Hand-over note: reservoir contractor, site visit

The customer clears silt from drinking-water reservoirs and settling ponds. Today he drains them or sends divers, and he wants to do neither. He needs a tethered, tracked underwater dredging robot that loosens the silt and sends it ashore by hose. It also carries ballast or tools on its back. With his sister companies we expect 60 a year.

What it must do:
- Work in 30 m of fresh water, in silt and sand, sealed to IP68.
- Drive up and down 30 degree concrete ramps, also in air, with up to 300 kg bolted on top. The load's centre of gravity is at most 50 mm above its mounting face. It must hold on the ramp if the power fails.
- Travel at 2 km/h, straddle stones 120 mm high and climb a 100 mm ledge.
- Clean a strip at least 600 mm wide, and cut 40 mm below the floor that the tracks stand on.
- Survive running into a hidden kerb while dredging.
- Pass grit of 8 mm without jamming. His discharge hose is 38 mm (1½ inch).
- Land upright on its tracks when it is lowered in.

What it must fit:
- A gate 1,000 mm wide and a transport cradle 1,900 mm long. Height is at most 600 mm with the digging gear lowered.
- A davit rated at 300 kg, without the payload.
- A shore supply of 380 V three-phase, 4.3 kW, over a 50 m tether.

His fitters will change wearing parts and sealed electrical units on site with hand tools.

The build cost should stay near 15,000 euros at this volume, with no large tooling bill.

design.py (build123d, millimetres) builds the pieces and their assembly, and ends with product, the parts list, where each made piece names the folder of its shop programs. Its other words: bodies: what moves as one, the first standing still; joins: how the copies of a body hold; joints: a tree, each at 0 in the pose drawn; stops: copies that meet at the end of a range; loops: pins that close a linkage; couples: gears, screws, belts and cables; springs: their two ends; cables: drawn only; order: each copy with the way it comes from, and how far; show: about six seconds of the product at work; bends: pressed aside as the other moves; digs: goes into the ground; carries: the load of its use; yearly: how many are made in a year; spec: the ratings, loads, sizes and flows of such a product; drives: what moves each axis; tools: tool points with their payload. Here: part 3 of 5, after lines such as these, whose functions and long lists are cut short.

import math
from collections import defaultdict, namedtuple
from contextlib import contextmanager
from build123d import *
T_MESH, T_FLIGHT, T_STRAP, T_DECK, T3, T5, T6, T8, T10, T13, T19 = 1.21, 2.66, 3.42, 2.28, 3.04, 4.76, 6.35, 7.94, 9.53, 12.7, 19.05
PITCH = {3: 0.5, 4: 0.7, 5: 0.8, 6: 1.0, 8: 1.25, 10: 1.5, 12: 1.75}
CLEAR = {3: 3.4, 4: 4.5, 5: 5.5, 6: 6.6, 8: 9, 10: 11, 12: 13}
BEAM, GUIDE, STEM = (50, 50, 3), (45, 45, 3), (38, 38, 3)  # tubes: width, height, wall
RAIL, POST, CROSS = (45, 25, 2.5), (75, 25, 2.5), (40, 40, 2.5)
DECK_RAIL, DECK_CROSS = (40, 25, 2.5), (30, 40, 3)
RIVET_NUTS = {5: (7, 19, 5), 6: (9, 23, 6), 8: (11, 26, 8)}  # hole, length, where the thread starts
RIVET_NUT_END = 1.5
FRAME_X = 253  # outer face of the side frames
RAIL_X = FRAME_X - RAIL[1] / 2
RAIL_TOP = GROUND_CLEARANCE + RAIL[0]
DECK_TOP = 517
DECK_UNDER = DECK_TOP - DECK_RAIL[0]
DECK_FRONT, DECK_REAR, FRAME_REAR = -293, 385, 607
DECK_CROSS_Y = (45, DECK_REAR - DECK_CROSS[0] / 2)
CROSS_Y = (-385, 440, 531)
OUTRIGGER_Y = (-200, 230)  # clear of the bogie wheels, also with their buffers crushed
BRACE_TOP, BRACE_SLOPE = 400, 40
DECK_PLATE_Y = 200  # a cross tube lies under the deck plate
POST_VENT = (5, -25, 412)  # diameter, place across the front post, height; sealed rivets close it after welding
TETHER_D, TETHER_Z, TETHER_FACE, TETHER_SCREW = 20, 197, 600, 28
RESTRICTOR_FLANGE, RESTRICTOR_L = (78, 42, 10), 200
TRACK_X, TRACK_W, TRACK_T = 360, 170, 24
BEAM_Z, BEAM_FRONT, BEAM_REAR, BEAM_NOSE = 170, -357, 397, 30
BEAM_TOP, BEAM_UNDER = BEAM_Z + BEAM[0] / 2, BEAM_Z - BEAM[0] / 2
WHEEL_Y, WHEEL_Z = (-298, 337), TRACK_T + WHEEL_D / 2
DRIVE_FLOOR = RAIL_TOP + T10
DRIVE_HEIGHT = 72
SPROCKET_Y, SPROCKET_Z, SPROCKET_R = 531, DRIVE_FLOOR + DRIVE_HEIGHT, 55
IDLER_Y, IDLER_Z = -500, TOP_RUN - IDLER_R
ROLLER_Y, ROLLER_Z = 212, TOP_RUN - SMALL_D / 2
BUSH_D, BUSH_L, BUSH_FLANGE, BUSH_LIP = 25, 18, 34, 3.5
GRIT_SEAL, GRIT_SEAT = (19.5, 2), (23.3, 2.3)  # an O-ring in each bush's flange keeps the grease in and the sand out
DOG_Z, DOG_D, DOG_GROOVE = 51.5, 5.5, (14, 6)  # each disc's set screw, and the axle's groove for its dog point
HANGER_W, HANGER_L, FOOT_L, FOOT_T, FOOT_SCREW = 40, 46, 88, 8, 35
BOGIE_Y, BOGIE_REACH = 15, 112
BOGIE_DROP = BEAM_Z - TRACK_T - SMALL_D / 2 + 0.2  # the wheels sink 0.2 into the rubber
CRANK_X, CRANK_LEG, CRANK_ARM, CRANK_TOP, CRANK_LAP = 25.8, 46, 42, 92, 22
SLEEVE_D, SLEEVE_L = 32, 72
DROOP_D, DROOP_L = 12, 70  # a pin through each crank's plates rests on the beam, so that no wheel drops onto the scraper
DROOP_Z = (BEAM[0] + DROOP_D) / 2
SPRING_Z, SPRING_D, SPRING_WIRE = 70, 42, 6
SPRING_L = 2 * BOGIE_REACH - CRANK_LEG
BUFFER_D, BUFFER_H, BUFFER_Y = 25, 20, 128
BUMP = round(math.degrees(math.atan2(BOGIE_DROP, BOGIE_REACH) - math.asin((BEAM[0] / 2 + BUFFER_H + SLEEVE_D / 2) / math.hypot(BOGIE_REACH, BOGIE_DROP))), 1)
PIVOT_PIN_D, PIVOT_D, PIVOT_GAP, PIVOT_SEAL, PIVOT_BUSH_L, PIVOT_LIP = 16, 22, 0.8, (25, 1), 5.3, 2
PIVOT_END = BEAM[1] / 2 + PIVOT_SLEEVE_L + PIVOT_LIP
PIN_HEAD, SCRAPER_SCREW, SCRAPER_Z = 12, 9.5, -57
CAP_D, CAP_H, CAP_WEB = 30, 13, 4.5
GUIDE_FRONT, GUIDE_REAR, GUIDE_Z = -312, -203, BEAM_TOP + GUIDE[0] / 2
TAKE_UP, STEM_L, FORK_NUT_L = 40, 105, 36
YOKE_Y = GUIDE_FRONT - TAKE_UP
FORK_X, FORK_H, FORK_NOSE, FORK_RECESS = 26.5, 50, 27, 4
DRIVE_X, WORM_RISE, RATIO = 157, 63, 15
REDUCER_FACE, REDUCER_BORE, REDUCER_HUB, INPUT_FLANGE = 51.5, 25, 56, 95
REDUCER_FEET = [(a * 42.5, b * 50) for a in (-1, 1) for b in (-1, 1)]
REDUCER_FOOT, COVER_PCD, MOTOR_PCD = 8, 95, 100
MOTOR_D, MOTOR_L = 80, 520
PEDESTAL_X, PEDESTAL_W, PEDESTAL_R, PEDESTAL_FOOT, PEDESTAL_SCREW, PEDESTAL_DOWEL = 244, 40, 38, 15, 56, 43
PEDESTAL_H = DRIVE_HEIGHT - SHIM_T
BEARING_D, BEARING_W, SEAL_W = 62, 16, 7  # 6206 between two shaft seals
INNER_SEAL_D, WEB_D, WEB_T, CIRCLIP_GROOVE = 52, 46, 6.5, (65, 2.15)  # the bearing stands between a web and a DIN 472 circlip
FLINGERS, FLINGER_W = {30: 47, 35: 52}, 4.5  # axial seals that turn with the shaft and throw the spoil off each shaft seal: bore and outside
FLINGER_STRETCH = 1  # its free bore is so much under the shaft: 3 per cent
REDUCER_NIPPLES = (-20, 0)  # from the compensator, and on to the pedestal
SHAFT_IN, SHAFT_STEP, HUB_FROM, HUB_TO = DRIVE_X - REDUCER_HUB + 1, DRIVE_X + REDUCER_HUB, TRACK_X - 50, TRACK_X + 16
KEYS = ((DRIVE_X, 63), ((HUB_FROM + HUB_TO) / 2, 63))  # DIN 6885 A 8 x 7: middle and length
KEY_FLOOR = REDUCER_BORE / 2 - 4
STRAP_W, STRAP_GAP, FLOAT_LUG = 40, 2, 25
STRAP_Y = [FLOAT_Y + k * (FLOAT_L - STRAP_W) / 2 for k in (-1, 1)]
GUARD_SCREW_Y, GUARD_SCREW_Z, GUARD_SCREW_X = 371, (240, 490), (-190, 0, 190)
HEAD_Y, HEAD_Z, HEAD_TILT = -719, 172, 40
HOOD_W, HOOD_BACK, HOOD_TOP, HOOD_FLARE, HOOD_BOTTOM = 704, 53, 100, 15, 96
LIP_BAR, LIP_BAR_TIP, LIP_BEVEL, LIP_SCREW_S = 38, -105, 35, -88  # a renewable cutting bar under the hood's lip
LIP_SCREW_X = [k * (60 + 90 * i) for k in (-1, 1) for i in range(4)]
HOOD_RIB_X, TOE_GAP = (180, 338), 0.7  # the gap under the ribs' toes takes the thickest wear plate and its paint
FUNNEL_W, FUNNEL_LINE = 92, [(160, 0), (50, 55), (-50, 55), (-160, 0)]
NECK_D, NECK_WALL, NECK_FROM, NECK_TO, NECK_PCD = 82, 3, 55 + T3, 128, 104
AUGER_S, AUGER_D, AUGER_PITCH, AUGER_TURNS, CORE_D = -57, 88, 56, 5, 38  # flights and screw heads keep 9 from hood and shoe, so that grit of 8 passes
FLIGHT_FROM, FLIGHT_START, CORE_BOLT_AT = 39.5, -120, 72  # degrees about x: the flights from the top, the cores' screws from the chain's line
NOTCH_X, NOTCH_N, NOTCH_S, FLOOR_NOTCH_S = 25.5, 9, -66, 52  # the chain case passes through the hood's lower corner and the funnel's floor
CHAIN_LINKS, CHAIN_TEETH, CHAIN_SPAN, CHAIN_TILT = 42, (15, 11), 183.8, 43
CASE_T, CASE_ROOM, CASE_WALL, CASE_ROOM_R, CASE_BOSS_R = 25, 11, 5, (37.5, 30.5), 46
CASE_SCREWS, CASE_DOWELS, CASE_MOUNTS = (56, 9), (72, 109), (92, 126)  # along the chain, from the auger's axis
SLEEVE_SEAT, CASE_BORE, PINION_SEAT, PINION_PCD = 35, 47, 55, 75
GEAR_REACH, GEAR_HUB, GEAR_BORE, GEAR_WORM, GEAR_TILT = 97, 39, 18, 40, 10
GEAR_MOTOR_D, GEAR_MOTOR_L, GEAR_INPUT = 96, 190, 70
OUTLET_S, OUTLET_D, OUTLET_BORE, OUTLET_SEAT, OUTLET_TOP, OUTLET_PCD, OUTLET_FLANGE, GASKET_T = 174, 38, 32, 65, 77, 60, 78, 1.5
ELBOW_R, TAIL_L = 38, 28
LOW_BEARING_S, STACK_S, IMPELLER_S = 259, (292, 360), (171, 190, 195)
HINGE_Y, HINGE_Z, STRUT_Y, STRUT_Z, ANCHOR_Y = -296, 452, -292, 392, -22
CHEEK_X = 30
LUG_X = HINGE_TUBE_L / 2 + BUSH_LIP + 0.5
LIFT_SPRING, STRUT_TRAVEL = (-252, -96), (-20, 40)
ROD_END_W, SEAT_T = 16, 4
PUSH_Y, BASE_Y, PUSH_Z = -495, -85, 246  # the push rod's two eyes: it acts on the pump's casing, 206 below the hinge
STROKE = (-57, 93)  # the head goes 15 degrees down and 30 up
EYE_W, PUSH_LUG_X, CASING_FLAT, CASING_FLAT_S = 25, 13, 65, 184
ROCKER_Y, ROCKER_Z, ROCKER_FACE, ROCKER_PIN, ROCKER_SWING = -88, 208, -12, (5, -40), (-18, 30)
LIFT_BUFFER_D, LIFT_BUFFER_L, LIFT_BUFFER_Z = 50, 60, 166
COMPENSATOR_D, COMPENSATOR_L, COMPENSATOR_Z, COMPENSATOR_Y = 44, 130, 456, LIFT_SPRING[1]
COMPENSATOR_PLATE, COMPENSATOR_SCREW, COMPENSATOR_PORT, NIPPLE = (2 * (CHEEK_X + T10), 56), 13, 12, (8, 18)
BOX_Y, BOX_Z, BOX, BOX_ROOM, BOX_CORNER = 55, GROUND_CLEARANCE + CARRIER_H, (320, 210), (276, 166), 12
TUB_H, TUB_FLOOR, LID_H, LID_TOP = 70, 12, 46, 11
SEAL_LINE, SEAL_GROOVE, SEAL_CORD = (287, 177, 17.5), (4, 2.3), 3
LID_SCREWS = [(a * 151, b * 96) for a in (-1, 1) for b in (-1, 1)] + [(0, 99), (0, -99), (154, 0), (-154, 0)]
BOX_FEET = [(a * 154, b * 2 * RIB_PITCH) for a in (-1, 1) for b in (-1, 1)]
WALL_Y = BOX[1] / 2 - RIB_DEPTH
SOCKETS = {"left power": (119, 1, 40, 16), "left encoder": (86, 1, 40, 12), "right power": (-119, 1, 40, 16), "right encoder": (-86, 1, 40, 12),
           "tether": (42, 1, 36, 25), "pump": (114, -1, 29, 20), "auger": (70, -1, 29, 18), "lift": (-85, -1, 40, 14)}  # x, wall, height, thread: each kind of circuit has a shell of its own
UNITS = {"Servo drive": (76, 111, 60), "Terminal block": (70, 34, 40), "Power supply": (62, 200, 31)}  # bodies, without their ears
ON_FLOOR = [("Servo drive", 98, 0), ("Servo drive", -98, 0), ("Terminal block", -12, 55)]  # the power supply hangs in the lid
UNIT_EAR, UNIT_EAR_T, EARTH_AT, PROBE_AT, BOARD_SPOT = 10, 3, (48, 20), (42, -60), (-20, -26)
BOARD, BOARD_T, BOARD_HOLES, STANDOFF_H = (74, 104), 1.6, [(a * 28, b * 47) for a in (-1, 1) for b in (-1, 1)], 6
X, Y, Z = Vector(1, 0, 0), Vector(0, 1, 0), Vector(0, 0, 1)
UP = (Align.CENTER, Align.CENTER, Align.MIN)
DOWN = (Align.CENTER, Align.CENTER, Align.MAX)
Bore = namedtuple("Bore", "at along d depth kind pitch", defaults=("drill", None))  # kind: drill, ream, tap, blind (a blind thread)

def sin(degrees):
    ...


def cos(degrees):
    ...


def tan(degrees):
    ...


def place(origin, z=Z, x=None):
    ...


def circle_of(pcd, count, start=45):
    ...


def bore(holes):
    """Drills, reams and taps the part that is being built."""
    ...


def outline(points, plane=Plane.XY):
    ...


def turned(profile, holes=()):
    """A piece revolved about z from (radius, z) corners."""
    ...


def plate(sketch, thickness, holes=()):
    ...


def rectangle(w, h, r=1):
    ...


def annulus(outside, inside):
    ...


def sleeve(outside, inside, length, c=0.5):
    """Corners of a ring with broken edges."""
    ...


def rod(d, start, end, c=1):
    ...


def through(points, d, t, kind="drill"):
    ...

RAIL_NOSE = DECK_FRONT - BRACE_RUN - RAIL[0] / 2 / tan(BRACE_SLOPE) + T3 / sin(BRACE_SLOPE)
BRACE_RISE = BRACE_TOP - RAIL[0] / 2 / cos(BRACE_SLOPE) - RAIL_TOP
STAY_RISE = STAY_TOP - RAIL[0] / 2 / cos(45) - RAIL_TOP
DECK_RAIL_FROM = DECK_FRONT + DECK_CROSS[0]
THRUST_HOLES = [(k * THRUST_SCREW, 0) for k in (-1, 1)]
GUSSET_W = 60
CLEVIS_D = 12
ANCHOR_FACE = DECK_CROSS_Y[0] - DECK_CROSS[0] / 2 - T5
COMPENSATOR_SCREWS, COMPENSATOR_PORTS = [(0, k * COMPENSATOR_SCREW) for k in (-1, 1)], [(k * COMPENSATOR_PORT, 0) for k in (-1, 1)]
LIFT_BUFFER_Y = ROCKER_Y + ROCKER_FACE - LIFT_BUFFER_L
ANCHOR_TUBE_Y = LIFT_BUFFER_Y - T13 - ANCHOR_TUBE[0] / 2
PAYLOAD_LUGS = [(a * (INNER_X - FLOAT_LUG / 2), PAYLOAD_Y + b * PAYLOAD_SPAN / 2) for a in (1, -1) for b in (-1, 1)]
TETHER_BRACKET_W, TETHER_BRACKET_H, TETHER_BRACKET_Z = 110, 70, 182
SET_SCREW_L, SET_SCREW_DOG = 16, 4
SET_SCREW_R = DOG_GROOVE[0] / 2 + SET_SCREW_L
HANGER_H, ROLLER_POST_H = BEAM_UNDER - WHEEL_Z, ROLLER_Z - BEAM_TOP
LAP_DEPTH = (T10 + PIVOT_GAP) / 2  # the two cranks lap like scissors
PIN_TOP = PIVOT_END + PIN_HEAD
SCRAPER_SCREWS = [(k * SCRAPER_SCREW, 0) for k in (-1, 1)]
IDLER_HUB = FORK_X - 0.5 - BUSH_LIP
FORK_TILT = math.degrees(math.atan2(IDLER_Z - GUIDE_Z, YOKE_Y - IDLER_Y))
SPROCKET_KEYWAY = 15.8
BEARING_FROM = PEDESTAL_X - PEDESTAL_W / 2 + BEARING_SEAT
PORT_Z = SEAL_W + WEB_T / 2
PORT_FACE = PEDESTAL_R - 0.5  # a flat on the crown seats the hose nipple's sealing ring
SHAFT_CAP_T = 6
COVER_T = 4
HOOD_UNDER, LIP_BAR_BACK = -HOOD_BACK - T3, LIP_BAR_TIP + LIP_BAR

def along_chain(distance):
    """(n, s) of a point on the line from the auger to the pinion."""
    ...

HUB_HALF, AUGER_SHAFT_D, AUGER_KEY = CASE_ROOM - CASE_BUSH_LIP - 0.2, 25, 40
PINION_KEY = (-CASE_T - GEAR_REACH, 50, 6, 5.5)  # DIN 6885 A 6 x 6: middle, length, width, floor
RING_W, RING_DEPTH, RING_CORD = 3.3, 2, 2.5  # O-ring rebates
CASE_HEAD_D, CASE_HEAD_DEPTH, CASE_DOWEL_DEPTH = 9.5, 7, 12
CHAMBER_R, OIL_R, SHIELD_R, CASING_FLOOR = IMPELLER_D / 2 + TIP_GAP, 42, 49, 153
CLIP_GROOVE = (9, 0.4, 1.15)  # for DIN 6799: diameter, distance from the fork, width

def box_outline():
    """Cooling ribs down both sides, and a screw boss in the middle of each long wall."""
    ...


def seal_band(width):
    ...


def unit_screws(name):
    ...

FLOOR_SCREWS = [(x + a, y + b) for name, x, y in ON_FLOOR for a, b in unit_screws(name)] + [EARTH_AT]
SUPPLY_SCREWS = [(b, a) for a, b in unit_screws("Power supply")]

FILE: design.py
TUB_HOLES = [*[Bore((x, y, TUB_H), -Z, 6, 17, "blind") for x, y in LID_SCREWS], *[Bore((x, y, 0), Z, 6, 17, "blind") for x, y in BOX_FEET],
             *[Bore((x, y, TUB_FLOOR), -Z, 4, 6.5, "blind") for x, y in FLOOR_SCREWS],
             *[Bore((BOARD_SPOT[0] + x, BOARD_SPOT[1] + y, TUB_FLOOR), -Z, 3, 7.5, "blind") for x, y in BOARD_HOLES],
             *[Bore((x, wall * WALL_Y, z), Y * -wall, d, WALL_Y - BOX_ROOM[1] / 2, "tap", 1.5) for x, wall, z, d in SOCKETS.values()]]


def make_housing_tub():
    with BuildPart() as p:
        extrude(box_outline(), amount=TUB_H)
        extrude(Pos(0, 0, TUB_FLOOR) * rectangle(*BOX_ROOM, BOX_CORNER), amount=TUB_H, mode=Mode.SUBTRACT)
        extrude(Pos(0, 0, TUB_H) * seal_band(SEAL_GROOVE[0]), amount=-SEAL_GROOVE[1], mode=Mode.SUBTRACT)
        bore(TUB_HOLES)
    return p.part


LID_HOLES = [*[Bore((x, y, 0), Z, CLEAR[6], LID_H) for x, y in LID_SCREWS], *[Bore((x, y, LID_H - LID_TOP), Z, 4, 6.5, "blind") for x, y in SUPPLY_SCREWS]]


def make_housing_lid():
    with BuildPart() as p:
        extrude(box_outline(), amount=LID_H)
        extrude(rectangle(*BOX_ROOM, BOX_CORNER), amount=LID_H - LID_TOP, mode=Mode.SUBTRACT)
        bore(LID_HOLES)
    return p.part


def make_control_board():
    return plate(rectangle(*BOARD, 2), BOARD_T, through(BOARD_HOLES, 3.2, BOARD_T))


# ================================================================ bought parts
HEADS = {"ISO4762": {3: (5.5, 3, 2.5), 4: (7, 4, 3), 5: (8.5, 5, 4), 6: (10, 6, 5), 8: (13, 8, 6)},
         "ISO7380": {5: (9.5, 2.75, 3), 6: (10.5, 3.3, 4), 8: (14, 4.4, 5)}, "ISO4017": {12: (18, 7.5, 0)}}  # head's width and height, key


def make_screw(standard, d, length):
    width, height, key = HEADS[standard][d]
    with BuildPart() as p:
        Cylinder(d / 2, length, align=DOWN)
        chamfer(p.edges().sort_by(Axis.Z)[0], min(0.6, 0.12 * d))
        if standard == "ISO4017":
            with BuildSketch():
                RegularPolygon(width / 2, 6, major_radius=False)
            extrude(amount=height)
        elif standard == "ISO7380":
            revolve(outline([(0, 0), (width / 2, 0), (width / 2, 0.15 * height), (0.45 * width, 0.4 * height), (0.34 * width, 0.75 * height), (0.22 * width, height), (0, height)], Plane.XZ), Axis.Z)
        else:
            Cylinder(width / 2, height, align=UP)
            chamfer(p.edges().sort_by(Axis.Z)[-1], height / 10)
        if key:
            with BuildSketch(Plane.XY.offset(height)):
                RegularPolygon(key / 2, 6, major_radius=False)
            extrude(amount=-0.55 * height, mode=Mode.SUBTRACT)
    return p.part


def make_set_screw():
    """ISO 4028 M8, dog point; the origin is the middle of its top face."""
    with BuildPart() as p:
        Cylinder(4, SET_SCREW_L - SET_SCREW_DOG, align=DOWN)
        Cylinder(DOG_D / 2, SET_SCREW_L, align=DOWN)
        with BuildSketch():
            RegularPolygon(2, 6, major_radius=False)
        extrude(amount=-5, mode=Mode.SUBTRACT)
    return p.part


def make_nut(d, flats, height, collar=0):
    with BuildPart() as p:
        with BuildSketch():
            RegularPolygon(flats / 2, 6, major_radius=False)
        extrude(amount=height)
        if collar:
            Cylinder(0.45 * flats, height + collar, align=UP)
        Hole(d / 2)
    return p.part


def make_ring(outside, inside, height):
    return plate(annulus(outside, inside), height)


def make_bearing_ring(outer):
    play, back = (0.05, BEARING_D / 2) if outer else (0, 15)
    land, race, edge = 20.15 + play, 25 + play, 4 - play
    half = [(back, 0), (land, 0), (land, edge), (race, edge)]
    return turned([*half, *((r, BEARING_W - z) for r, z in half[::-1])])


def make_rivet_nut(d):
    """Flush with the face at z = 0; the bulge that setting raises behind the wall is left off"""
    hole, length, start = RIVET_NUTS[d]
    floor = RIVET_NUT_END - length
    return turned([(0, -length), (hole / 2, -length), (hole / 2, 0), (d / 2 + 0.5, 0), (d / 2 + 0.5, -start), (d / 2, -start), (d / 2, floor), (0, floor)])


def make_vent_rivet():
    """Its head bears on z = 0; the set end is left off"""
    r = POST_VENT[0] / 2
    return turned([(0, -9), (r, -9), (r, 0), (4.75, 0), (4.75, 0.5), (r, 1.5), (0, 1.5)])


def make_hose_nipple():
    with BuildPart() as p:
        with BuildSketch():
            RegularPolygon(5, 6, major_radius=False)
        extrude(amount=4)
        Cylinder(NIPPLE[0] / 2, NIPPLE[1], align=UP)
        Cylinder(3, 5, align=DOWN)
        Hole(1.5)
    return p.part


def make_flinger(d):
    """Its rubber is stretched over the shaft; its lip runs on the face at z = 0"""
    r, free = FLINGERS[d] / 2, (d - FLINGER_STRETCH) / 2
    return turned([(free, 0.5), (r - 3, 0.5), (r - 2, 0), (r - 1, 0), (r - 1, 0.5), (r, 0.5), (r, FLINGER_W), (free, FLINGER_W)])


def make_lift_buffer():
    r = LIFT_BUFFER_D / 2
    return turned([(0, -12), (5, -12), (5, 0), (r, 0), (r, LIFT_BUFFER_L - 10), (r - 3, LIFT_BUFFER_L), (0, LIFT_BUFFER_L)])


def make_bend_restrictor():
    """Its flange bears on z = 0."""
    w, h, t = RESTRICTOR_FLANGE
    with BuildPart() as p:
        with BuildSketch():
            SlotOverall(w, h)
        extrude(amount=t)
        with Locations((0, 0, t)):
            Cone(h / 2 - 1, TETHER_D / 2 + 3, RESTRICTOR_L - t, align=UP)
        Hole(TETHER_D / 2 + 0.1)
        bore(through([(k * TETHER_SCREW, 0) for k in (-1, 1)], CLEAR[8], t))
    return p.part


def make_dowel(d, length):
    return turned(rod(d + 0.015, 0, length, 0.5))


def make_leak_probe():
    return plate(rectangle(30, 10), 2)


def make_o_ring(inside, cord=RING_CORD):
    with BuildPart() as p:
        Torus((inside + cord) / 2, cord / 2)
    return p.part


def make_lid_seal():
    with BuildPart() as p:
        extrude(seal_band(SEAL_CORD), amount=SEAL_CORD)
        fillet(p.edges().filter_by(Plane.XY), SEAL_CORD * 0.48)
    return p.part


def make_e_clip():
    with BuildSketch() as s:
        add(annulus(18.5, CLIP_GROOVE[0]))
        Polygon((0, 3.8), (10, 5), (10, -5), (0, -3.8), align=None, mode=Mode.SUBTRACT)
    return plate(s.sketch, 1.1)


def make_circlip():
    """DIN 472, as it sits in its groove."""
    with BuildSketch() as s:
        Circle(CIRCLIP_GROOVE[0] / 2)
        with Locations((1, 0)):
            Circle(CIRCLIP_GROOVE[0] / 2 - 4.5, mode=Mode.SUBTRACT)
        with Locations((BEARING_D / 2 - 3.5, -10), (BEARING_D / 2 - 3.5, 10)):
            Circle(3)
            Circle(1.25, mode=Mode.SUBTRACT)
        Rectangle(BEARING_D, 14.5, align=(Align.MIN, Align.CENTER), mode=Mode.SUBTRACT)
    return plate(s.sketch, 2)


def make_key(length, width, height):
    with BuildSketch() as s:
        SlotOverall(length, width)
    return plate(s.sketch, height)


def make_buffer():
    with BuildPart() as p:
        Cylinder(BUFFER_D / 2, BUFFER_H, align=UP)
        Cylinder(3, 18, align=DOWN)
    return p.part


def make_gland():
    d, flats, height, cable = 16, 19, 25, 10
    with BuildPart() as p:
        revolve(outline([(cable / 2, -8), (d / 2, -8), (d / 2, 5.5), (0.555 * flats, 5.5), (0.555 * flats, height - 6), (d / 2, height), (cable / 2, height)], Plane.XZ), Axis.Z)
        with BuildSketch():
            RegularPolygon(flats / 2, 6, major_radius=False)
            Circle(cable / 2, mode=Mode.SUBTRACT)
        extrude(amount=3.5)
    return p.part


SOCKET_SIZES = {12: (19, 16, 21, 40), 14: (22, 18, 23, 42), 16: (24, 20, 26, 45), 18: (27, 22, 28, 48), 20: (30, 24, 30, 50),
                25: (41, 36, 44, 70)}  # by thread: across flats, locking thread, the plug's diameter and length
SOCKET_KEYS = {d: 60 * k for k, d in enumerate(SOCKET_SIZES)}  # degrees
SOCKET_STUD, SOCKET_FLANGE, SOCKET_NOSE = 10, 8, 14


def make_socket(d):
    """Wet-mate bulkhead socket. Its stud ends in the dry housing; the flange bears on z = 0 with an O-ring in its face"""
    flats, nose = SOCKET_SIZES[d][:2]
    with BuildPart() as p:
        with BuildSketch():
            RegularPolygon(flats / 2, 6, major_radius=False)
        extrude(amount=SOCKET_FLANGE)
        Cylinder(d / 2, SOCKET_STUD, align=DOWN)
        Cylinder(nose / 2, SOCKET_FLANGE + SOCKET_NOSE, align=UP)
        with BuildSketch(Plane.XY.offset(SOCKET_FLANGE + SOCKET_NOSE)):
            Circle(nose / 2 - 3)
            with PolarLocations(nose / 2 - 3, 1, SOCKET_KEYS[d]):
                Rectangle(4, 3, mode=Mode.SUBTRACT)
        extrude(amount=-SOCKET_NOSE, mode=Mode.SUBTRACT)
    return p.part


def make_plug(d):
    """Moulded on its cable; its locking sleeve screws onto the socket"""
    _, nose, outside, length = SOCKET_SIZES[d]
    return turned([(nose / 2, 0), (outside / 2, 0), (outside / 2, length / 2), (d / 2, length - 8), (d / 2 - 2, length), (0, length), (0, SOCKET_NOSE), (nose / 2, SOCKET_NOSE)])


REDUCER_TOP = DRIVE_HEIGHT + 30
NIPPLE_TOP = SPROCKET_Z + REDUCER_TOP + NIPPLE[1]


def make_reducer_case():
    """Worm reducer 063: x toward the rear, y up, z along the output. An O-ring seals the motor's flange; the nipples on top take the oil hoses."""
    groove = make_ring(2 * (OIL_R + RING_W), 2 * OIL_R, RING_DEPTH)
    with BuildPart() as p:
        with BuildSketch():
            with Locations((0, 15)):
                RectangleRounded(2 * DRIVE_HEIGHT, 2 * DRIVE_HEIGHT + 30, 8)
        extrude(amount=REDUCER_FACE - 2.5, both=True)
        with Locations(*[(k * DRIVE_HEIGHT, -22, z) for k in (-1, 1) for z in (-34, -17, 0, 17, 34)]):
            Box(12, 80, 10, mode=Mode.SUBTRACT)
        with Locations(*[(a * 53, 81, b * REDUCER_FACE) for a in (-1, 1) for b in (-1, 1)]):
            Box(24, 26, 24, mode=Mode.SUBTRACT)
        with Locations(*[(a * 56, REDUCER_FOOT + 13 - DRIVE_HEIGHT, b * REDUCER_FACE) for a in (-1, 1) for b in (-1, 1)]):
            Box(36, 26, 40, mode=Mode.SUBTRACT)
        Cylinder(55, 2 * REDUCER_FACE)
        with Locations(*[place((x, REDUCER_TOP, 0), Y) for x in REDUCER_NIPPLES]):
            Cylinder(NIPPLE[0] / 2, NIPPLE[1], align=UP)
        with Locations(place((-INPUT_FLANGE, WORM_RISE, 0), X)):
            Cylinder(60, 11, align=UP)
            Cylinder(34, 30, align=UP)
            Cylinder(40, 3.5, align=UP, mode=Mode.SUBTRACT)
            Cylinder(14.05, 156, align=UP, mode=Mode.SUBTRACT)
            add(groove, mode=Mode.SUBTRACT)
            with Locations((0, 0, 12)):
                Cylinder(20.05, 12, align=UP, mode=Mode.SUBTRACT)
        Cylinder(50, 32, mode=Mode.SUBTRACT)
        Cylinder(20.05, 2 * REDUCER_FACE, mode=Mode.SUBTRACT)
        bore([*REDUCER_THREADS, *[Bore((y, -DRIVE_HEIGHT, x), Y, 8.5, REDUCER_FOOT) for x, y in REDUCER_FEET]])
    return p.part


REDUCER_THREADS = [*[Bore((x, y, k * REDUCER_FACE), Z * -k, 8, 14) for k in (-1, 1) for x, y in circle_of(COVER_PCD, 4)],
                   *[Bore((-INPUT_FLANGE, WORM_RISE + y, z), X, 6, 11) for y, z in circle_of(MOTOR_PCD, 4)]]


def make_reducer_wheel():
    with BuildPart() as p:
        Cylinder(20, 2 * REDUCER_HUB)
        Cylinder(48.5, 31.8)
        Hole(REDUCER_BORE / 2)
        Box(SPROCKET_KEYWAY, 8, 2 * REDUCER_HUB, align=(Align.MIN, Align.CENTER, Align.CENTER), mode=Mode.SUBTRACT)
    return p.part


def make_reducer_worm():
    """Its bore takes the motor's keyed 19 shaft; z runs into the reducer from the flange."""
    with BuildPart() as p:
        with Locations((0, 0, 4)):
            Cylinder(14, 151.9, align=UP)
        with Locations((0, 0, 12.1)):
            Cylinder(20, 11.8, align=UP)
        Cylinder(9.5, 42, align=UP, mode=Mode.SUBTRACT)
        Box(12.3, 6, 42, align=(Align.MIN, Align.CENTER, Align.MIN), mode=Mode.SUBTRACT)
    return p.part

MOTOR_SOCKETS = (130, 170)  # power and encoder, from the flange


def make_track_motor():
    """Sealed servo motor with brake and encoder; the shaft points along +z, the sockets along -y."""
    with BuildPart() as p:
        with BuildSketch(Plane.XY.offset(-40)):
            Circle(MOTOR_D / 2 - 6)
            with PolarLocations(MOTOR_D / 2 - 4, 8):
                Rectangle(8, 7)
            for start in (15, 30):
                with PolarLocations(MOTOR_D / 2 - 4.5, 8, start):
                    Rectangle(7, 2.5)
        extrude(amount=50 - MOTOR_L)
        with Locations((0, 0, -MOTOR_L)):
            Cylinder(MOTOR_D / 2 - 1, 10, align=UP)
        Cylinder(MOTOR_D / 2, 40, align=DOWN)
        Cylinder(60, 10, align=DOWN)
        Cylinder(39.98, 3, align=UP)
        with Locations(*[place((0, -30, -z), -Y) for z in MOTOR_SOCKETS]):
            Cylinder(10, 24, align=UP)
        with Locations((0, 0, -20)):
            Cylinder(21, MOTOR_L - 120, align=DOWN, mode=Mode.SUBTRACT)
            Cylinder(10.05, 25, align=UP, mode=Mode.SUBTRACT)
        bore([Bore((x, y, 0), -Z, CLEAR[6], 10) for x, y in circle_of(MOTOR_PCD, 4)])
    return p.part


def make_track_motor_rotor():
    with BuildPart() as p:
        revolve(outline([(0, 40), (9.49, 40), (9.49, 3), (10, 3), (10, -20.1), (20.5, -20.1), (20.5, 100.1 - MOTOR_L), (0, 100.1 - MOTOR_L)], Plane.XZ), Axis.Z)
        with Locations((0, 0, 8)):
            Box(12, 6, 30, align=(Align.MIN, Align.CENTER, Align.MIN))
    return p.part


GEAR_FLANGE_T, GEAR_GLAND = 12, 22
GEAR_TURN = CHAIN_TILT + GEAR_TILT  # from the chain to the motor
GEARMOTOR_THREADS = [Bore((x, y, 0), -Z, 6, GEAR_FLANGE_T) for x, y in circle_of(PINION_PCD, 4, -GEAR_TURN)]


def make_auger_gearmotor():
    """Worm gear motor with a long output flange, which bears on z = 0: x runs along the motor, y toward the worm. Its lead leaves by a gland in the motor's end."""
    with BuildPart() as p:
        with BuildSketch(Plane.XY.offset(-GEAR_REACH)), Locations((0, 10.75)):
            RectangleRounded(100, 121.5, 12)
        extrude(amount=35.5, both=True)
        Cylinder(CASE_BOSS_R, GEAR_FLANGE_T, align=DOWN)
        Cylinder(PINION_SEAT / 2 - 0.03, 4, align=UP)
        Cylinder(30, GEAR_REACH + GEAR_HUB + 6, align=DOWN)
        with Locations(place((0, GEAR_WORM, -GEAR_REACH), X)):
            Cylinder(28, GEAR_INPUT, align=UP)
            with Locations((0, 0, GEAR_INPUT)):
                Cylinder(GEAR_MOTOR_D / 2, GEAR_MOTOR_L, align=UP)
                Cylinder(10, GEAR_MOTOR_L + GEAR_GLAND, align=UP)
        with Locations((0, 0, -GEAR_REACH)):
            Cylinder(15.05, 2 * GEAR_HUB + 0.2, mode=Mode.SUBTRACT)
            Cylinder(30.1, 20.2, mode=Mode.SUBTRACT)
            Cylinder(13, GEAR_REACH + 4, align=UP, mode=Mode.SUBTRACT)
        bore(GEARMOTOR_THREADS)
    return p.part


def make_auger_gearmotor_shaft():
    """The worm wheel on its hollow shaft."""
    with BuildPart() as p:
        Cylinder(30, 20)
        Cylinder(15, 2 * GEAR_HUB)
        Hole(GEAR_BORE / 2)
        Box(11.8, PINION_KEY[2], 2 * GEAR_HUB, align=(Align.MIN, Align.CENTER, Align.CENTER), mode=Mode.SUBTRACT)
    return p.part


def make_elbow():
    with BuildPart() as p:
        revolve(annulus(OUTLET_D, OUTLET_BORE), Axis((ELBOW_R, 0, 0), (0, 1, 0)), 90)
    return p.part


def make_pump_stator():
    a, b = STACK_S
    return turned([(27.5, a - 16), (43, a - 16), (43, a), (48, a), (48, b), (43, b), (43, b + 16), (27.5, b + 16), (27.5, b), (25, b), (25, a), (27.5, a)])


def make_pump_rotor():
    return turned([(r, z + STACK_S[0]) for r, z in sleeve(49.2, 22, STACK_S[1] - STACK_S[0])])


def rear_eye(width, reach):
    """Adds a lug with a pin's hole at the origin to the unit that is being built along z."""
    with BuildSketch(Plane.YZ) as s:
        with Locations((0, reach / 2)):
            SlotCenterToCenter(reach, 26, rotation=90)
    extrude(s.sketch, amount=width / 2, both=True)
    bore([Bore((-width / 2, 0, 0), X, CLEVIS_D, width)])


PUSH_L, GEAR_CASE, PUSH_TUBE, PUSH_ROD_D, MOTOR_BESIDE = BASE_Y - PUSH_Y, (45, 95), 275, 25, 65  # lengths from the rear eye


def make_push_rod_case():
    """Electric push rod: the rear eye is the origin, z runs forward along the rod, y is up."""
    with BuildPart() as p:
        with BuildSketch(Plane.XY.offset(GEAR_CASE[0])):
            with Locations((MOTOR_BESIDE / 2, 0)):
                SlotCenterToCenter(MOTOR_BESIDE, 70)
        extrude(amount=GEAR_CASE[1] - GEAR_CASE[0])
        rear_eye(EYE_W, GEAR_CASE[0])
        with Locations((0, 0, GEAR_CASE[1])):
            Cylinder(22, PUSH_TUBE - GEAR_CASE[1], align=UP)
        with Locations((0, 0, GEAR_CASE[0] + 10)):
            Cylinder(PUSH_ROD_D / 2 + 0.05, PUSH_TUBE, align=UP, mode=Mode.SUBTRACT)
    return p.part


def make_push_rod_motor():
    return turned(rod(68, 0, 150, 3))


def make_push_rod():
    start = GEAR_CASE[0] + 11 - STROKE[0]
    with BuildPart() as p:
        with Locations((0, 0, start)):
            Cylinder(PUSH_ROD_D / 2 - 0.05, PUSH_L - start, align=UP)
        with Locations(place((0, 0, PUSH_L), X)):
            Cylinder(15, EYE_W)
        bore([Bore((-EYE_W / 2, 0, PUSH_L), X, CLEVIS_D, EYE_W)])
    return p.part


STRUT_SEAT, ROD_SHOULDER = ANCHOR_Y - LIFT_SPRING[1], ANCHOR_Y - LIFT_SPRING[0]  # from the rear eye


def make_strut_body():
    """The damper that guides the lift spring: the rear eye is the origin, z runs forward."""
    end = ROD_SHOULDER + STRUT_TRAVEL[0] - 10
    with BuildPart() as p:
        revolve(outline([(0, 20), (16, 20), (18, 22), (18, STRUT_SEAT - 6), (20, STRUT_SEAT - 6), (20, STRUT_SEAT), (12, STRUT_SEAT), (12, end), (8.05, end),
                         (8.05, STRUT_SEAT), (0, STRUT_SEAT)], Plane.XZ), Axis.Z)
        rear_eye(ROD_END_W, 20)
    return p.part


def make_strut_rod():
    start = STRUT_SEAT - STRUT_TRAVEL[0] + 1
    return turned([(0, start), (8, start), (8, ROD_SHOULDER), (6, ROD_SHOULDER), (6, ROD_SHOULDER + 20), (0, ROD_SHOULDER + 20)])


COMPENSATOR_THREADS = [Bore((x, y, 0), Z, 6, 13) for x, y in COMPENSATOR_SCREWS]


def make_compensator():
    """A sprung diaphragm keeps the oil of both reducers and pedestals 0.3 bar above the water, so that their seals hold at any depth."""
    with BuildPart() as p:
        Cylinder(COMPENSATOR_D / 2, COMPENSATOR_L, align=UP)
        fillet(p.edges().sort_by(Axis.Z)[-1], 10)
        with Locations(*COMPENSATOR_PORTS):
            Cylinder(NIPPLE[0] / 2, NIPPLE[1], align=DOWN)
        bore(COMPENSATOR_THREADS)
    return p.part


ROD_END_L = LIFT_SPRING[0] - SEAT_T - STRUT_Y


def make_rod_end():
    with BuildPart() as p:
        Cylinder(9.5, ROD_END_L - 10, align=UP)
        with Locations(place((0, 0, ROD_END_L), X)):
            Cylinder(15, ROD_END_W)
        bore([Bore((0, 0, 0), Z, 12, 19), Bore((-10, 0, ROD_END_L), X, CLEVIS_D, 20)])
    return p.part


def make_unit(name):
    """A boxed electrical unit with a fixing ear at each end."""
    w, length, h = UNITS[name]
    with BuildPart() as p:
        Box(w, length, h, align=UP)
        Box(w, length + 2 * UNIT_EAR, UNIT_EAR_T, align=UP)
        bore(through(unit_screws(name), CLEAR[4], UNIT_EAR_T))
    return p.part


def make_earth_tag():
    with BuildSketch() as s:
        SlotCenterPoint((0, -5), (0, 0), 8)
        Circle(2.15, mode=Mode.SUBTRACT)
    return plate(s.sketch, 3)


# ================================================================ assembly: places, bodies, joins and order
at, bodies, joins, screws = defaultdict(list), defaultdict(list, frame=[]), [], {}
order = []
bench = [order]
joints, stops, loops, couples, springs, bends, drives, cables = [], [], [], [], [], [], [], []
SIDES = {1: "left", -1: "right"}
HEAD = place((0, HEAD_Y, HEAD_Z), (0, cos(HEAD_TILT), sin(HEAD_TILT)), -X)
S, N = Vector(0, cos(HEAD_TILT), sin(HEAD_TILT)), Vector(0, -sin(HEAD_TILT), cos(HEAD_TILT))


def head(x, n, s):
    return Vector(x, HEAD_Y, HEAD_Z) + N * n + S * s


def side(x, y, z):
    """x of the piece runs to the rear, y up, z across."""
    return place((x, y, z), X, Y)


def lengthwise(x, z, y=0):
    return place((x, y, z), Y, Z)


def upright(x, y):
    return place((x, y, 0), Z, Y)


def low(s, x, t):
    """The lesser x of a plate that lies from x outward on side s."""
    return x if s > 0 else -x - t


def lay(name, where, body="frame"):
    at[name].append(where)
    bodies[body].append(f"{name}-{len(at[name])}")
    return bodies[body][-1]


def fit(copies, way=None, travel=60, **more):
    bench[-1].append({"put": list(copies), **({"from": way, "travel": travel} if way else {}), **more})


def put(name, where, body="frame", way=None, travel=60, **joined):
    """Lays one copy, fits it, and joins it to the copies named under each kind of join."""
    copy = lay(name, where, body)
    fit([copy], way, travel)
    for kind, others in joined.items():
        joins.extend([copy, other, kind] for other in ([others] if isinstance(others, str) else others))
    return copy


@contextmanager
def aside(name, way=None, travel=300, **more):
    bench.append([])
    yield
    steps = bench.pop()
    bench[-1].append({"group": name, "steps": steps})
    fit(["@" + name], way, travel, **more)


def screw(size, points, way, body="frame", then=None):
    """Stainless screws whose heads bear at the points and look along way; then: for each point, the further moves of its way out.
    All go in with threadlocker"""
    standard, thread = size.split()
    name = f"{ {'ISO4762': 'Cap screw', 'ISO7380': 'Button screw', 'ISO4017': 'Hex bolt'}[standard]} {thread}"
    screws[name] = (standard, *map(int, thread[1:].split("x")))
    copies = [lay(name, place(p, way), body) for p in points]
    travel = screws[name][2] + 3
    for copy, p in zip(copies, points) if then else ():
        fit([copy], path=[way * travel, *then(Vector(p))])
    if not then:
        fit(copies, way, travel)
    return copies


def rivet_nuts(d, points, way, tube):
    copies = [lay(f"Rivet nut M{d}", place(p, way)) for p in points]
    fit(copies, way, 20)
    joins.extend([copy, tube, "crimp"] for copy in copies)


def on_side(name, s):
    return f"{name}-{1 + (s < 0)}"


def hinge(name, on, moves, point, axis=X, **more):
    joints.append({"name": name, "type": "hinge", "on": on, "moves": moves, "at": Vector(point), "axis": axis, **more})


def pin_caps(middle, half, body, ways=(X, -X), away=-Z * 300):
    for way in ways:
        fit([lay("Pin cap", place(middle + way * half, way), body)], path=[way * 12, away])
        screw("ISO4762 M8x20", [middle + way * (half + CAP_WEB)], way, body, lambda p: [way * (CAP_H - CAP_WEB), away])


def weld_frame():
    rails = {s: lay("Side rail", lengthwise(s * RAIL_X, RAIL_TOP - RAIL[0] / 2)) for s in SIDES}
    fit(rails.values())
    both, level = list(rails.values()), RAIL_TOP - CROSS[1] / 2
    cross = [put("Cross tube", side(0, y, level), way=Z, weld=both) for y in CROSS_Y]
    for _, y in BOX_FEET[:2]:
        put("Housing carrier", side(0, BOX_Y + y, BOX_Z), way=-Z, weld=both)
    put("Tether bracket", Pos(0, 0, TETHER_BRACKET_Z), way=Y, weld=cross[2])
    base = put("Anchor tube", side(0, ANCHOR_TUBE_Y, level), way=Z, weld=both)
    plates = [put("Push rod anchor", side(low(s, CHEEK_X, T10), ROCKER_Y, ROCKER_Z), way=Z, weld=base) for s in SIDES]
    put("Buffer seat", place((0, LIFT_BUFFER_Y - T13, LIFT_BUFFER_Z), Y, X), way=-Z, weld=[base, *plates])
    tops, slope = {}, Vector(0, cos(BRACE_SLOPE), sin(BRACE_SLOPE))
    facing = X.cross(slope)
    for s in SIDES:
        x, track, rail = s * RAIL_X, s * TRACK_X, rails[s]
        put("Key sleeve", side(x - RAIL[1] / 2, BOGIE_Y, BEAM_Z), way=X * s, weld=rail)
        put("Rail end cap", lengthwise(x, RAIL_TOP - RAIL[0] / 2, FRAME_REAR - T3), way=Y, weld=rail)
        arms = [put("Outrigger", place((s * FRAME_X, y, level), X * s, Y), way=Z, weld=rail) for y in OUTRIGGER_Y]
        beam = put("Track beam", lengthwise(track, BEAM_Z), way=X * s, weld=arms)
        for y, k in ((BEAM_FRONT, -1), (BEAM_REAR, 1)):
            put("Beam cap", place((track, y, BEAM_Z), X * k, Y * k), way=Y * k, weld=beam)
        put("Pivot boss", side(track - BEAM[1] / 2, BOGIE_Y, BEAM_Z), way=X * s, weld=beam)
        guide = put("Guide tube", lengthwise(track, GUIDE_Z), way=Z, weld=beam)
        put("Guide flange", place((track, GUIDE_REAR, GUIDE_Z), Y, X), way=Y, weld=guide)
        put("Rail cap", place(Vector(x, RAIL_NOSE, RAIL_TOP - RAIL[0] / 2) - slope * 1.7, facing, slope), way=facing, weld=rail)
        front = put("Front post", upright(x, DECK_FRONT + POST[0] / 2), way=Z, weld=rail)
        rear = put("Rear post", upright(x, DECK_REAR - RAIL[0] / 2), way=Z, weld=rail)
        put("Front brace", place((x, DECK_FRONT - BRACE_RISE / tan(BRACE_SLOPE), RAIL_TOP), slope, facing), way=X * s, weld=[rail, front])
        put("Post stay", place((x, DECK_FRONT + POST[0] + STAY_RISE, RAIL_TOP), (0, -1, 1), (0, 1, 1)), way=-X * s, weld=[rail, front])
        put("Drive plate", place((0, SPROCKET_Y, RAIL_TOP + T10 * (s < 0)), Z * s, X * s), way=Z, weld=[rail, *cross[1:]])
        deck = put("Deck rail", lengthwise(x, DECK_TOP - DECK_RAIL[0] / 2), way=Z, weld=[front, rear])
        put("Deck rail cap", lengthwise(x, DECK_TOP - DECK_RAIL[0] / 2, DECK_REAR - T3), way=Y, weld=[deck, rear])
        for z, tube in zip(GUARD_SCREW_Z, (rear, deck)):
            put("Guard bush", place((s * FRAME_X, GUARD_SCREW_Y, z), X * s), way=X * s, weld=tube)
        for y in STRAP_Y:
            put("Float lug", place((x, y, DECK_UNDER - FLOAT_LUG / 2), -Y, X), way=-Z, weld=deck)
        for spot in (spot for spot in PAYLOAD_LUGS if spot[0] * s > 0):
            put("Payload lug", Pos(*spot, DECK_UNDER), way=Z, weld=deck)
        tops[s] = (front, deck)
    level, decks = DECK_TOP - DECK_CROSS[1] / 2, [deck for _, deck in tops.values()]
    front_y = DECK_FRONT + DECK_CROSS[0] / 2
    front = put("Deck front tube", side(0, front_y, level), way=Z, weld=[*tops[1], *tops[-1]])
    middle = put("Deck middle tube", side(0, DECK_CROSS_Y[0], level), way=Z, weld=decks)
    put("Deck middle tube", side(0, DECK_PLATE_Y, level), way=Z, weld=decks)
    put("Deck rear tube", side(0, DECK_CROSS_Y[1], level), way=Z, weld=decks)
    pad = put("Anchor pad", place((0, ANCHOR_FACE + T5, level), -Y, X), way=-Y, weld=middle)
    anchors = []
    for s in SIDES:
        put("Deck cap", side(low(s, FRAME_X - T3, T3), front_y, level), way=X * s, weld=front)
        lug = put("Hinge lug", side(low(s, LUG_X, T13), HINGE_Y, HINGE_Z), way=-Z, weld=front)
        put("Lug gusset", place((s * (LUG_X - GUSSET_W), DECK_RAIL_FROM - 6 - T5 * (s < 0), DECK_UNDER), -Y * s, X * s), way=-Z, weld=[front, lug])
        anchors.append(put("Anchor plate", side(low(s, CHEEK_X, T10), ANCHOR_Y, STRUT_Z), way=-Y, weld=[pad, middle]))
    put("Compensator plate", place((0, COMPENSATOR_Y + T6, COMPENSATOR_Z), -Y, X), way=-Y, weld=anchors)


def sealed_bush(face, way, body, housing, name="Wheel bush"):
    """The room between a pair of bushes is packed with waterproof grease."""
    put(name, place(face, way), body, way, press=housing)
    put("Grit seal", place(face + way * (BUSH_LIP - GRIT_SEAT[1] + GRIT_SEAL[1] / 2), way), body, way)


def wheel_set(name, centre, housing, half, body, axle, disc):
    """Two bushes in a housing, a live axle and a disc on each end; returns the disc on the +x side."""
    for way in (X, -X):
        sealed_bush(centre + way * half, way, body, housing)
    shaft = put(axle, place(centre, X), name, X, 130)
    discs = [put(disc, place(centre, way, Y), name, way, press=shaft) for way in (X, -X)]
    fit([lay("Set screw M8x16", place(centre + way * DOG_Z + Y * SET_SCREW_R, Y), name) for way in (X, -X)], Y, 70)
    hinge(name, body, name, centre)
    return discs[0]


def tensioner(s):
    hand, x, wheels = SIDES[s], s * TRACK_X, {}
    fork, idler, bolt, centre = f"{hand} fork", f"{hand} idler", f"{hand} tension screw", Vector(x, IDLER_Y, IDLER_Z)
    with aside(fork, -Y, 130):
        yoke = put("Fork yoke", place((x, YOKE_Y, GUIDE_Z), -Y, X), fork)
        nut = put("Fork nut", place((x, YOKE_Y, GUIDE_Z), Y), fork, Y, weld=yoke)
        put("Fork stem", lengthwise(x, GUIDE_Z, YOKE_Y), fork, Y, weld=yoke)
        for way in (X, -X):
            put("Fork plate", place(centre + way * FORK_X, way, (0, cos(FORK_TILT), -sin(FORK_TILT))), fork, way, weld=yoke)
        with aside(idler, -Y, 160):
            wheels[idler] = put("Idler", place(centre, X), idler)
            for way in (X, -X):
                sealed_bush(centre + way * IDLER_HUB, way, idler, wheels[idler])
        put("Idler axle", place(centre, X), fork, X, 90)
        pin_caps(centre, FORK_X + T10, fork)
    face = Vector(x, GUIDE_REAR + T10, GUIDE_Z)
    with aside(bolt, Y, 180):
        thrust = put("Thrust plate", place(face, Y, X))
        put("Washer M12", place(face + Y * T10, Y), bolt, Y)
        tension = screw("ISO4017 M12x180", [face + Y * (T10 + 2.5)], Y, bolt)[0]
        put("Washer M12", place(face - Y * 0.2, -Y), bolt, -Y, 180)
        for k in range(2):
            put("Nut M12", place(face - Y * (2.7 + 10.8 * k), -Y), bolt, -Y, 180)
    screw("ISO4762 M8x20", [face + Y * T10 + X * a for a, _ in THRUST_HOLES], Y)
    # drawn with the track taut; screw and stem have 20 more for a track that has stretched
    joints.append({"name": f"{hand} take-up", "type": "slide", "on": "frame", "moves": fork, "at": Vector(x, GUIDE_FRONT, GUIDE_Z), "axis": Y, "range": [0, TAKE_UP]})
    hinge(bolt, "frame", bolt, face, Y, range=[-360 * TAKE_UP / PITCH[12], 0])  # its thread locks itself under the track's pull
    hinge(idler, fork, idler, centre)
    couples.append({"follows": f"{hand} take-up", "drive": bolt, "ratio": -PITCH[12] / 360, "between": [nut, tension]})
    stops.extend([{"joint": f"{hand} take-up", "at": TAKE_UP, "between": [yoke, on_side("Guide tube", s)]},
                  {"joint": f"{hand} take-up", "at": 0, "between": [wheels[idler], on_side("Track", s)]}])
    return wheels


def running_gear(s):
    """Returns each wheel that the track runs on, with its joint."""
    hand, x, wheels = SIDES[s], s * TRACK_X, tensioner(s)
    for name, y, z, k, block, disc, height in (("front wheel", WHEEL_Y[0], WHEEL_Z, 1, "Wheel hanger", "Road wheel", HANGER_H),
                                               ("rear wheel", WHEEL_Y[1], WHEEL_Z, 1, "Wheel hanger", "Road wheel", HANGER_H),
                                               ("roller", ROLLER_Y, ROLLER_Z, -1, "Roller post", "Carrier roller", ROLLER_POST_H)):
        feet = [Vector(x, y + j * FOOT_SCREW, z + k * height) for j in (-1, 1)]
        rivet_nuts(8, feet, -Z * k, on_side("Track beam", s))
        with aside(f"{hand} {name}", -Z * k, 160):
            housing = put(block, place((x - k * HANGER_W / 2, y, z), X * k, Y))
            wheels[f"{hand} {name}"] = wheel_set(f"{hand} {name}", Vector(x, y, z), housing, HANGER_W / 2, "frame", "Wheel axle", disc)
        screw("ISO4762 M8x25", [p - Z * k * FOOT_T for p in feet], -Z * k)
    pivot, out = Vector(x, BOGIE_Y, BEAM_Z), X * s
    for k, end in ((1, "front"), (-1, "rear")):
        crank, centre = f"{hand} {end} crank", pivot - Y * k * BOGIE_REACH - Z * BOGIE_DROP
        under = (x, BOGIE_Y - k * BUFFER_Y, BEAM_UNDER)
        rivet_nuts(6, [under], -Z, on_side("Track beam", s))
        buffer = put("Bump stop", place(under, -Z), way=-Z)
        with aside(crank, path=[[0, 0, -260]] if k > 0 else [[0, 22, 0], [0, 0, -260]]):
            tube = put("Crank sleeve", place(centre - X * SLEEVE_L / 2, X), crank)
            plates = [put("Crank plate", place(pivot + X * (j * (CRANK_X + T10 / 2) - k * T10 / 2), X * k, Y * k), crank, X * j, weld=tube) for j in (1, -1)]
            for j, land in zip((1, -1), plates):
                lap = pivot + X * j * (CRANK_X + T10 / 2)
                put("Pivot bush", place(lap + X * k * 0.1, X * k), crank, X * j, 20, press=land)
                for spot, way in ((lap + X * k * LAP_DEPTH, X * k), (lap, -X))[:1 + (k > 0)]:
                    fit([lay("Pivot seal", place(spot, X), crank)], path=[way * 3, Z * 80])
            wheels[f"{hand} {end} bogie wheel"] = wheel_set(f"{hand} {end} bogie wheel", centre, tube, SLEEVE_L / 2, crank, "Bogie axle", "Bogie wheel")
        rest = pivot - Y * k * BOGIE_REACH + Z * DROOP_Z
        droop = put("Droop pin", place(rest - X * DROOP_L / 2, X), crank, out, DROOP_L + 10, press=plates)
        hinge(crank, "frame", crank, pivot, -X * k, range=[0, BUMP])
        stops.extend([{"joint": crank, "at": BUMP, "between": [tube, buffer]}, {"joint": crank, "at": 0, "between": [droop, on_side("Track beam", s)]}])
        for j in (1, -1) if k > 0 else ():
            seat = pivot + X * j * (CRANK_X + T10 / 2) - Y * SPRING_L / 2 + Z * SPRING_Z
            coil = lay("Bogie spring", place(seat, Y))
            fit([coil], path=[[0, 20, 0], [0, 0, 120]])
            springs.append({"copy": coil, "from": [crank, seat], "to": [f"{hand} rear crank", seat + Y * SPRING_L]})
    for way in (X, -X):
        put("Pivot sleeve", place(pivot + way * (PIVOT_END - PIVOT_LIP), way), way=way, travel=20)
    put("Bogie pin", place(pivot, X * s, Y), way=X * s, travel=100)
    pin_caps(pivot, PIVOT_END, "frame", [-X * s])
    put("Scraper arm", place(pivot + out * PIN_TOP, out, Y * s), way=out)
    screw("ISO7380 M5x10", [pivot + out * (PIN_TOP + T5) + Y * y for y, _ in SCRAPER_SCREWS], out)
    put("Scraper", place(pivot + out * (PIN_TOP + T5) + Z * SCRAPER_Z, out, Y * s), way=out)
    screw("ISO7380 M8x25", [pivot + out * (PIN_TOP + T5 + T10) + Z * SCRAPER_Z], out)
    fit([lay("Lock nut M8", place(pivot + out * PIN_TOP + Z * SCRAPER_Z, -out))], path=[-out * 13, -Z * 200])
    return wheels


def track_drive(s, wheels):
    hand, out = SIDES[s], X * s
    wheel, rotor = f"{hand} sprocket", f"{hand} motor"
    axis = Vector(0, SPROCKET_Y, SPROCKET_Z)
    centre = axis + out * DRIVE_X
    flange, on_axis = centre - Y * INPUT_FLANGE + Z * WORM_RISE, place(axis, out, Y)
    with aside(f"{hand} drive", Y, 760):
        case, gear = lay("Reducer case", side(*centre)), lay("Reducer wheel", side(*centre), wheel)
        worm = lay("Reducer worm", place(flange, Y, X), rotor)
        fit([case, gear, worm])
        put("O-ring 84", place(flange + Y * (RING_DEPTH - RING_CORD / 2), Y), way=-Y)
        motor = [lay("Track motor", place(flange, Y, Z * s)), lay("Track motor rotor", place(flange, Y, X), rotor)]
        fit(motor, -Y)
        screw("ISO4762 M6x20", [flange + Vector(a, -10, b) for a, b in circle_of(MOTOR_PCD, 4)], -Y)
    # the feet float in their holes, and are drawn tight once the shaft turns freely in pedestal and reducer
    screw("ISO4762 M8x30", [(s * DRIVE_X + a, SPROCKET_Y + b, RAIL_TOP) for a, b in REDUCER_FEET], -Z)
    for a, b in REDUCER_FEET:
        nut = lay("Lock nut M8", place((s * DRIVE_X + a, SPROCKET_Y + b, DRIVE_FLOOR + REDUCER_FOOT)))
        fit([nut], path=[Z * 14, X * a * 0.5, Z * 400])
    put("Pedestal shim", place((s * PEDESTAL_X, SPROCKET_Y, DRIVE_FLOOR), Z, Y), way=Z, travel=20)
    with aside(f"{hand} shaft", out, 190):
        shaft = put("Drive shaft", on_axis, wheel)
        rings = [lay("Bearing 6206 inner", place(axis + out * BEARING_FROM, out), wheel), lay("Bearing 6206 outer", place(axis + out * BEARING_FROM, out))]
        fit(rings, out, 140)
        joins.append([rings[0], shaft, "press"])
        pedestal = put("Pedestal", place(axis + out * (PEDESTAL_X - PEDESTAL_W / 2), out, Y * s), way=-out, travel=180)
        put("Circlip 62", place(axis + out * (BEARING_FROM + BEARING_W + 0.05), out), way=out, travel=140)
        for d, way in ((35, -out), (30, out)):
            put(f"Shaft seal {d}", place(axis + out * PEDESTAL_X + way * (PEDESTAL_W / 2 - SEAL_W), way), way=way, travel=160, press=pedestal)
            put(f"Flinger {d}", place(axis + out * PEDESTAL_X + way * PEDESTAL_W / 2, way), wheel, way, 160, press=shaft)
        put("Hose nipple", place(axis + out * (PEDESTAL_X - PEDESTAL_W / 2 + PORT_Z) + Z * PORT_FACE), way=Z, travel=20)
        for middle, length in KEYS:
            put(f"Key 8x7x{length}", place(axis + out * middle + Y * KEY_FLOOR, Y, X), wheel, Y, 20)
    foot = axis + out * PEDESTAL_X + Z * (PEDESTAL_FOOT - PEDESTAL_H)
    for k in (-1, 1):
        put("Dowel", place(foot + Y * k * PEDESTAL_DOWEL, -Z), way=Z, travel=130, press=on_side("Drive plate", s))
        put("Washer M8", place(foot + Y * k * PEDESTAL_SCREW), way=Z, travel=10)
    screw("ISO4762 M8x25", [foot + Y * k * PEDESTAL_SCREW + Z * 1.6 for k in (-1, 1)], Z)
    sprocket = put("Sprocket", on_axis, wheel, out)
    for reach, way in ((HUB_TO, out), (SHAFT_IN - 1, -out)):
        put("Shaft cap", place(axis + out * reach, way), wheel, way, 20)
        screw("ISO4762 M8x20", [axis + out * reach + way * SHAFT_CAP_T], way, wheel)
    inner = centre - out * REDUCER_FACE
    put("Reducer cover", place(inner, -out, Y), way=-out, travel=30)
    screw("ISO7380 M8x16", [inner + Vector(-s * COVER_T, a, b) for a, b in circle_of(COVER_PCD, 4)], -out, then=lambda p: [Y * 150 if p.Y > SPROCKET_Y else Z * math.copysign(300, p.Z - SPROCKET_Z)])
    track = lay("Track", side(s * TRACK_X, 0, 0))
    fit([track], in_place="wound")  # an endless track, hooked on the sprocket and pushed on from the side with the idler drawn back
    hinge(wheel, "frame", wheel, centre)
    hinge(rotor, "frame", rotor, flange, Y)
    couples.append({"follows": rotor, "drive": wheel, "ratio": RATIO, "between": [worm, gear], "unit": True})
    couples.extend({"follows": joint, "drive": wheel, "between": [disc, sprocket], "belt": track} for joint, disc in wheels.items())
    drives.append({"joint": wheel, "by": motor, "rated": 114, "peak": 250, "speed": 600, "brake": True})


BOX_AT = Vector(0, BOX_Y, BOX_Z)
BOARD_AT = BOX_AT + Vector(*BOARD_SPOT, TUB_FLOOR + STANDOFF_H)
CEILING = TUB_H + LID_H - LID_TOP


def on_wall(name, out=0):
    """A socket's place in the housing's coordinates, so far outside its wall."""
    x, wall, z, _ = SOCKETS[name]
    return Vector(x, wall * (WALL_Y + out), z)


def electrical_housing():
    # wired, closed and leak-tested on the bench; with its plugs drawn it slides back, drops, and leaves under the tail
    with aside("housing", path=[[0, 223, 0], [0, 0, -160], [0, 500, 0]]):
        tub = put("Housing tub", place(BOX_AT))
        for name, (_, wall, _, d) in SOCKETS.items():
            put("Tether socket" if name == "tether" else f"Socket M{d}", place(BOX_AT + on_wall(name), Y * wall, X), way=Y * wall, travel=15)
        for name, x, y in ON_FLOOR:
            put(name, place(BOX_AT + Vector(x, y, TUB_FLOOR)), way=Z, travel=80)
        put("Leak probe", place(BOX_AT + Vector(*PROBE_AT, TUB_FLOOR)), way=Z, travel=80, glue=tub)
        put("Earth tag", place(BOX_AT + Vector(*EARTH_AT, TUB_FLOOR)), way=Z, travel=80)
        screw("ISO4762 M4x8", [BOX_AT + Vector(x, y, TUB_FLOOR + UNIT_EAR_T) for x, y in FLOOR_SCREWS], Z)
        fit([lay("Board spacer", place(BOARD_AT + Vector(x, y, -STANDOFF_H))) for x, y in BOARD_HOLES], Z, 70)
        put("Control board", place(BOARD_AT), way=Z, travel=70)
        screw("ISO4762 M3x14", [BOARD_AT + Vector(x, y, BOARD_T) for x, y in BOARD_HOLES], Z)
        put("Lid seal", place(BOX_AT + Z * (TUB_H - SEAL_GROOVE[1])), way=Z)
        with aside("lid", Z, 60):
            put("Housing lid", place(BOX_AT + Z * TUB_H))
            put("Power supply", place(BOX_AT + Z * CEILING, -Z, Y), way=-Z)
            screw("ISO4762 M4x8", [BOX_AT + Vector(x, y, CEILING - UNIT_EAR_T) for x, y in SUPPLY_SCREWS], -Z)
        screw("ISO4762 M6x60", [BOX_AT + Vector(x, y, TUB_H + LID_H) for x, y in LID_SCREWS], Z)
    screw("ISO4762 M6x16", [BOX_AT + Vector(x, y, -T3) for x, y in BOX_FEET], -Z, then=lambda p: [-Z * 30])
    for name, (_, wall, _, d) in SOCKETS.items():
        put("Tether plug" if name == "tether" else f"Plug M{d}", place(BOX_AT + on_wall(name, SOCKET_FLANGE), Y * wall), way=Y * wall, travel=SOCKET_NOSE + 1)
    put("Bend restrictor", place((0, TETHER_FACE, TETHER_Z), Y, X), way=Y)
    screw("ISO4762 M8x25", [(k * TETHER_SCREW, TETHER_FACE + RESTRICTOR_FLANGE[2], TETHER_Z) for k in (-1, 1)], Y)
    for k in (-1, 1):
        fit([lay("Lock nut M8", place((k * TETHER_SCREW, TETHER_FACE - T5, TETHER_Z), -Y))], path=[-Y * 14, -Z * 100])


def hood():
    profile = lambda x: place(head(x, 0, 0), -X, N)
    shell = put("Hood", profile(0), "head")
    for s in SIDES:
        put("Hood end", profile(s * (HOOD_W / 2 + T6 * (s > 0))), "head", X * s, weld=shell)
    funnel = put("Funnel", place(head(0, 0, 0), X.cross(S), X), "head", S, weld=shell)
    for k, name in ((1, "Funnel plate"), (-1, "Funnel floor")):
        put(name, place(head(0, k * FUNNEL_W / 2, 0), N * k, X * k), "head", N * k, weld=[shell, funnel])
    neck = put("Neck", HEAD * Pos(0, 0, NECK_FROM), "head", S, weld=funnel)
    put("Neck flange", HEAD * Pos(0, 0, NECK_TO), "head", S, weld=neck)
    put("Gearmotor shoe", profile(0), "head", -S, 110, weld=shell)
    for s in SIDES:
        put("Shoe side", profile(s * (NOTCH_X + T3 * (s > 0))), "head", -S, 110, weld=[shell, "Gearmotor shoe-1"])
        put("Case hanger", profile(s * (CASE_T + 0.05 + T6 * (s > 0))), "head", -N, weld=[shell, "Funnel floor-1", neck])
        for x in HOOD_RIB_X:
            put("Hood rib", profile(s * x + T6 / 2), "head", S - N, weld=shell)
        put("Hood brace", place(head(0, -s * T19 / 2, 0), N * s, X * s), "head", N, weld=[shell, neck])
    put("Cutting bar", place(head(0, HOOD_UNDER, LIP_BAR_TIP), -N, -X), "head", -S)
    screw("ISO7380 M6x10", [head(x, -HOOD_BACK, LIP_SCREW_S) for x in LIP_SCREW_X], N, "head", lambda p: [-S * 60])


AUGER_AT, PINION_AT, CHAIN_WAY = head(0, 0, AUGER_S), head(0, *along_chain(CHAIN_SPAN)), S.rotate(Axis.X, -CHAIN_TILT)
BOLT_WAY, MOTOR_WAY = (-CHAIN_WAY).rotate(Axis.X, CORE_BOLT_AT), S.rotate(Axis.X, GEAR_TILT)

def chain_case():
    """Built and filled with grease on the bench; returns the pinion's couple."""
    def half(out):
        case = put("Chain case", place(AUGER_AT, out, CHAIN_WAY), "head")
        put("Case bush", place(AUGER_AT + out * CASE_ROOM, -out), "head", -out, press=case)
        put("Case seal", place(AUGER_AT + out * (CASE_T - SEAL_W), out), "head", out, press=case)
        put("O-ring 55", place(PINION_AT + out * (CASE_T - RING_DEPTH + RING_CORD / 2), out), "head", out)
        return case

    first = half(-X)
    for distance in CASE_DOWELS:
        put("Dowel", place(AUGER_AT + CHAIN_WAY * distance - X * 11, X), "head", X, press=first)
    sprocket = put("Auger sprocket", place(AUGER_AT, X, BOLT_WAY), "auger", X)
    pinion = put("Pinion shaft", place(PINION_AT, X, CHAIN_WAY), "auger pinion", X, 200)
    chain = lay("Auger chain", place(AUGER_AT, X, CHAIN_WAY), "head")
    fit([chain], in_place="wound")
    with aside("second case half", X, 60):
        half(X)
    for out in (X, -X):
        screw("ISO4762 M5x30", [(place(AUGER_AT, out, CHAIN_WAY) * Pos(*CASE_SCREWS, CASE_T - CASE_HEAD_DEPTH)).position], out, "head", lambda p: [out * 10])
    with aside("pinion cap", X, 40):
        cap = put("Pinion cap", place(PINION_AT + X * CASE_T, X, CHAIN_WAY), "head")
        put("Hinge bush", place(PINION_AT + X * (HUB_HALF + BUSH_LIP + 0.2), -X), "head", -X, press=cap)
    put("Key 6x6x50", place(PINION_AT + X * PINION_KEY[0] + CHAIN_WAY * PINION_KEY[3], CHAIN_WAY, X), "auger pinion", CHAIN_WAY, 20)
    return {"follows": "auger pinion", "drive": "auger", "between": [pinion, sprocket], "belt": chain}
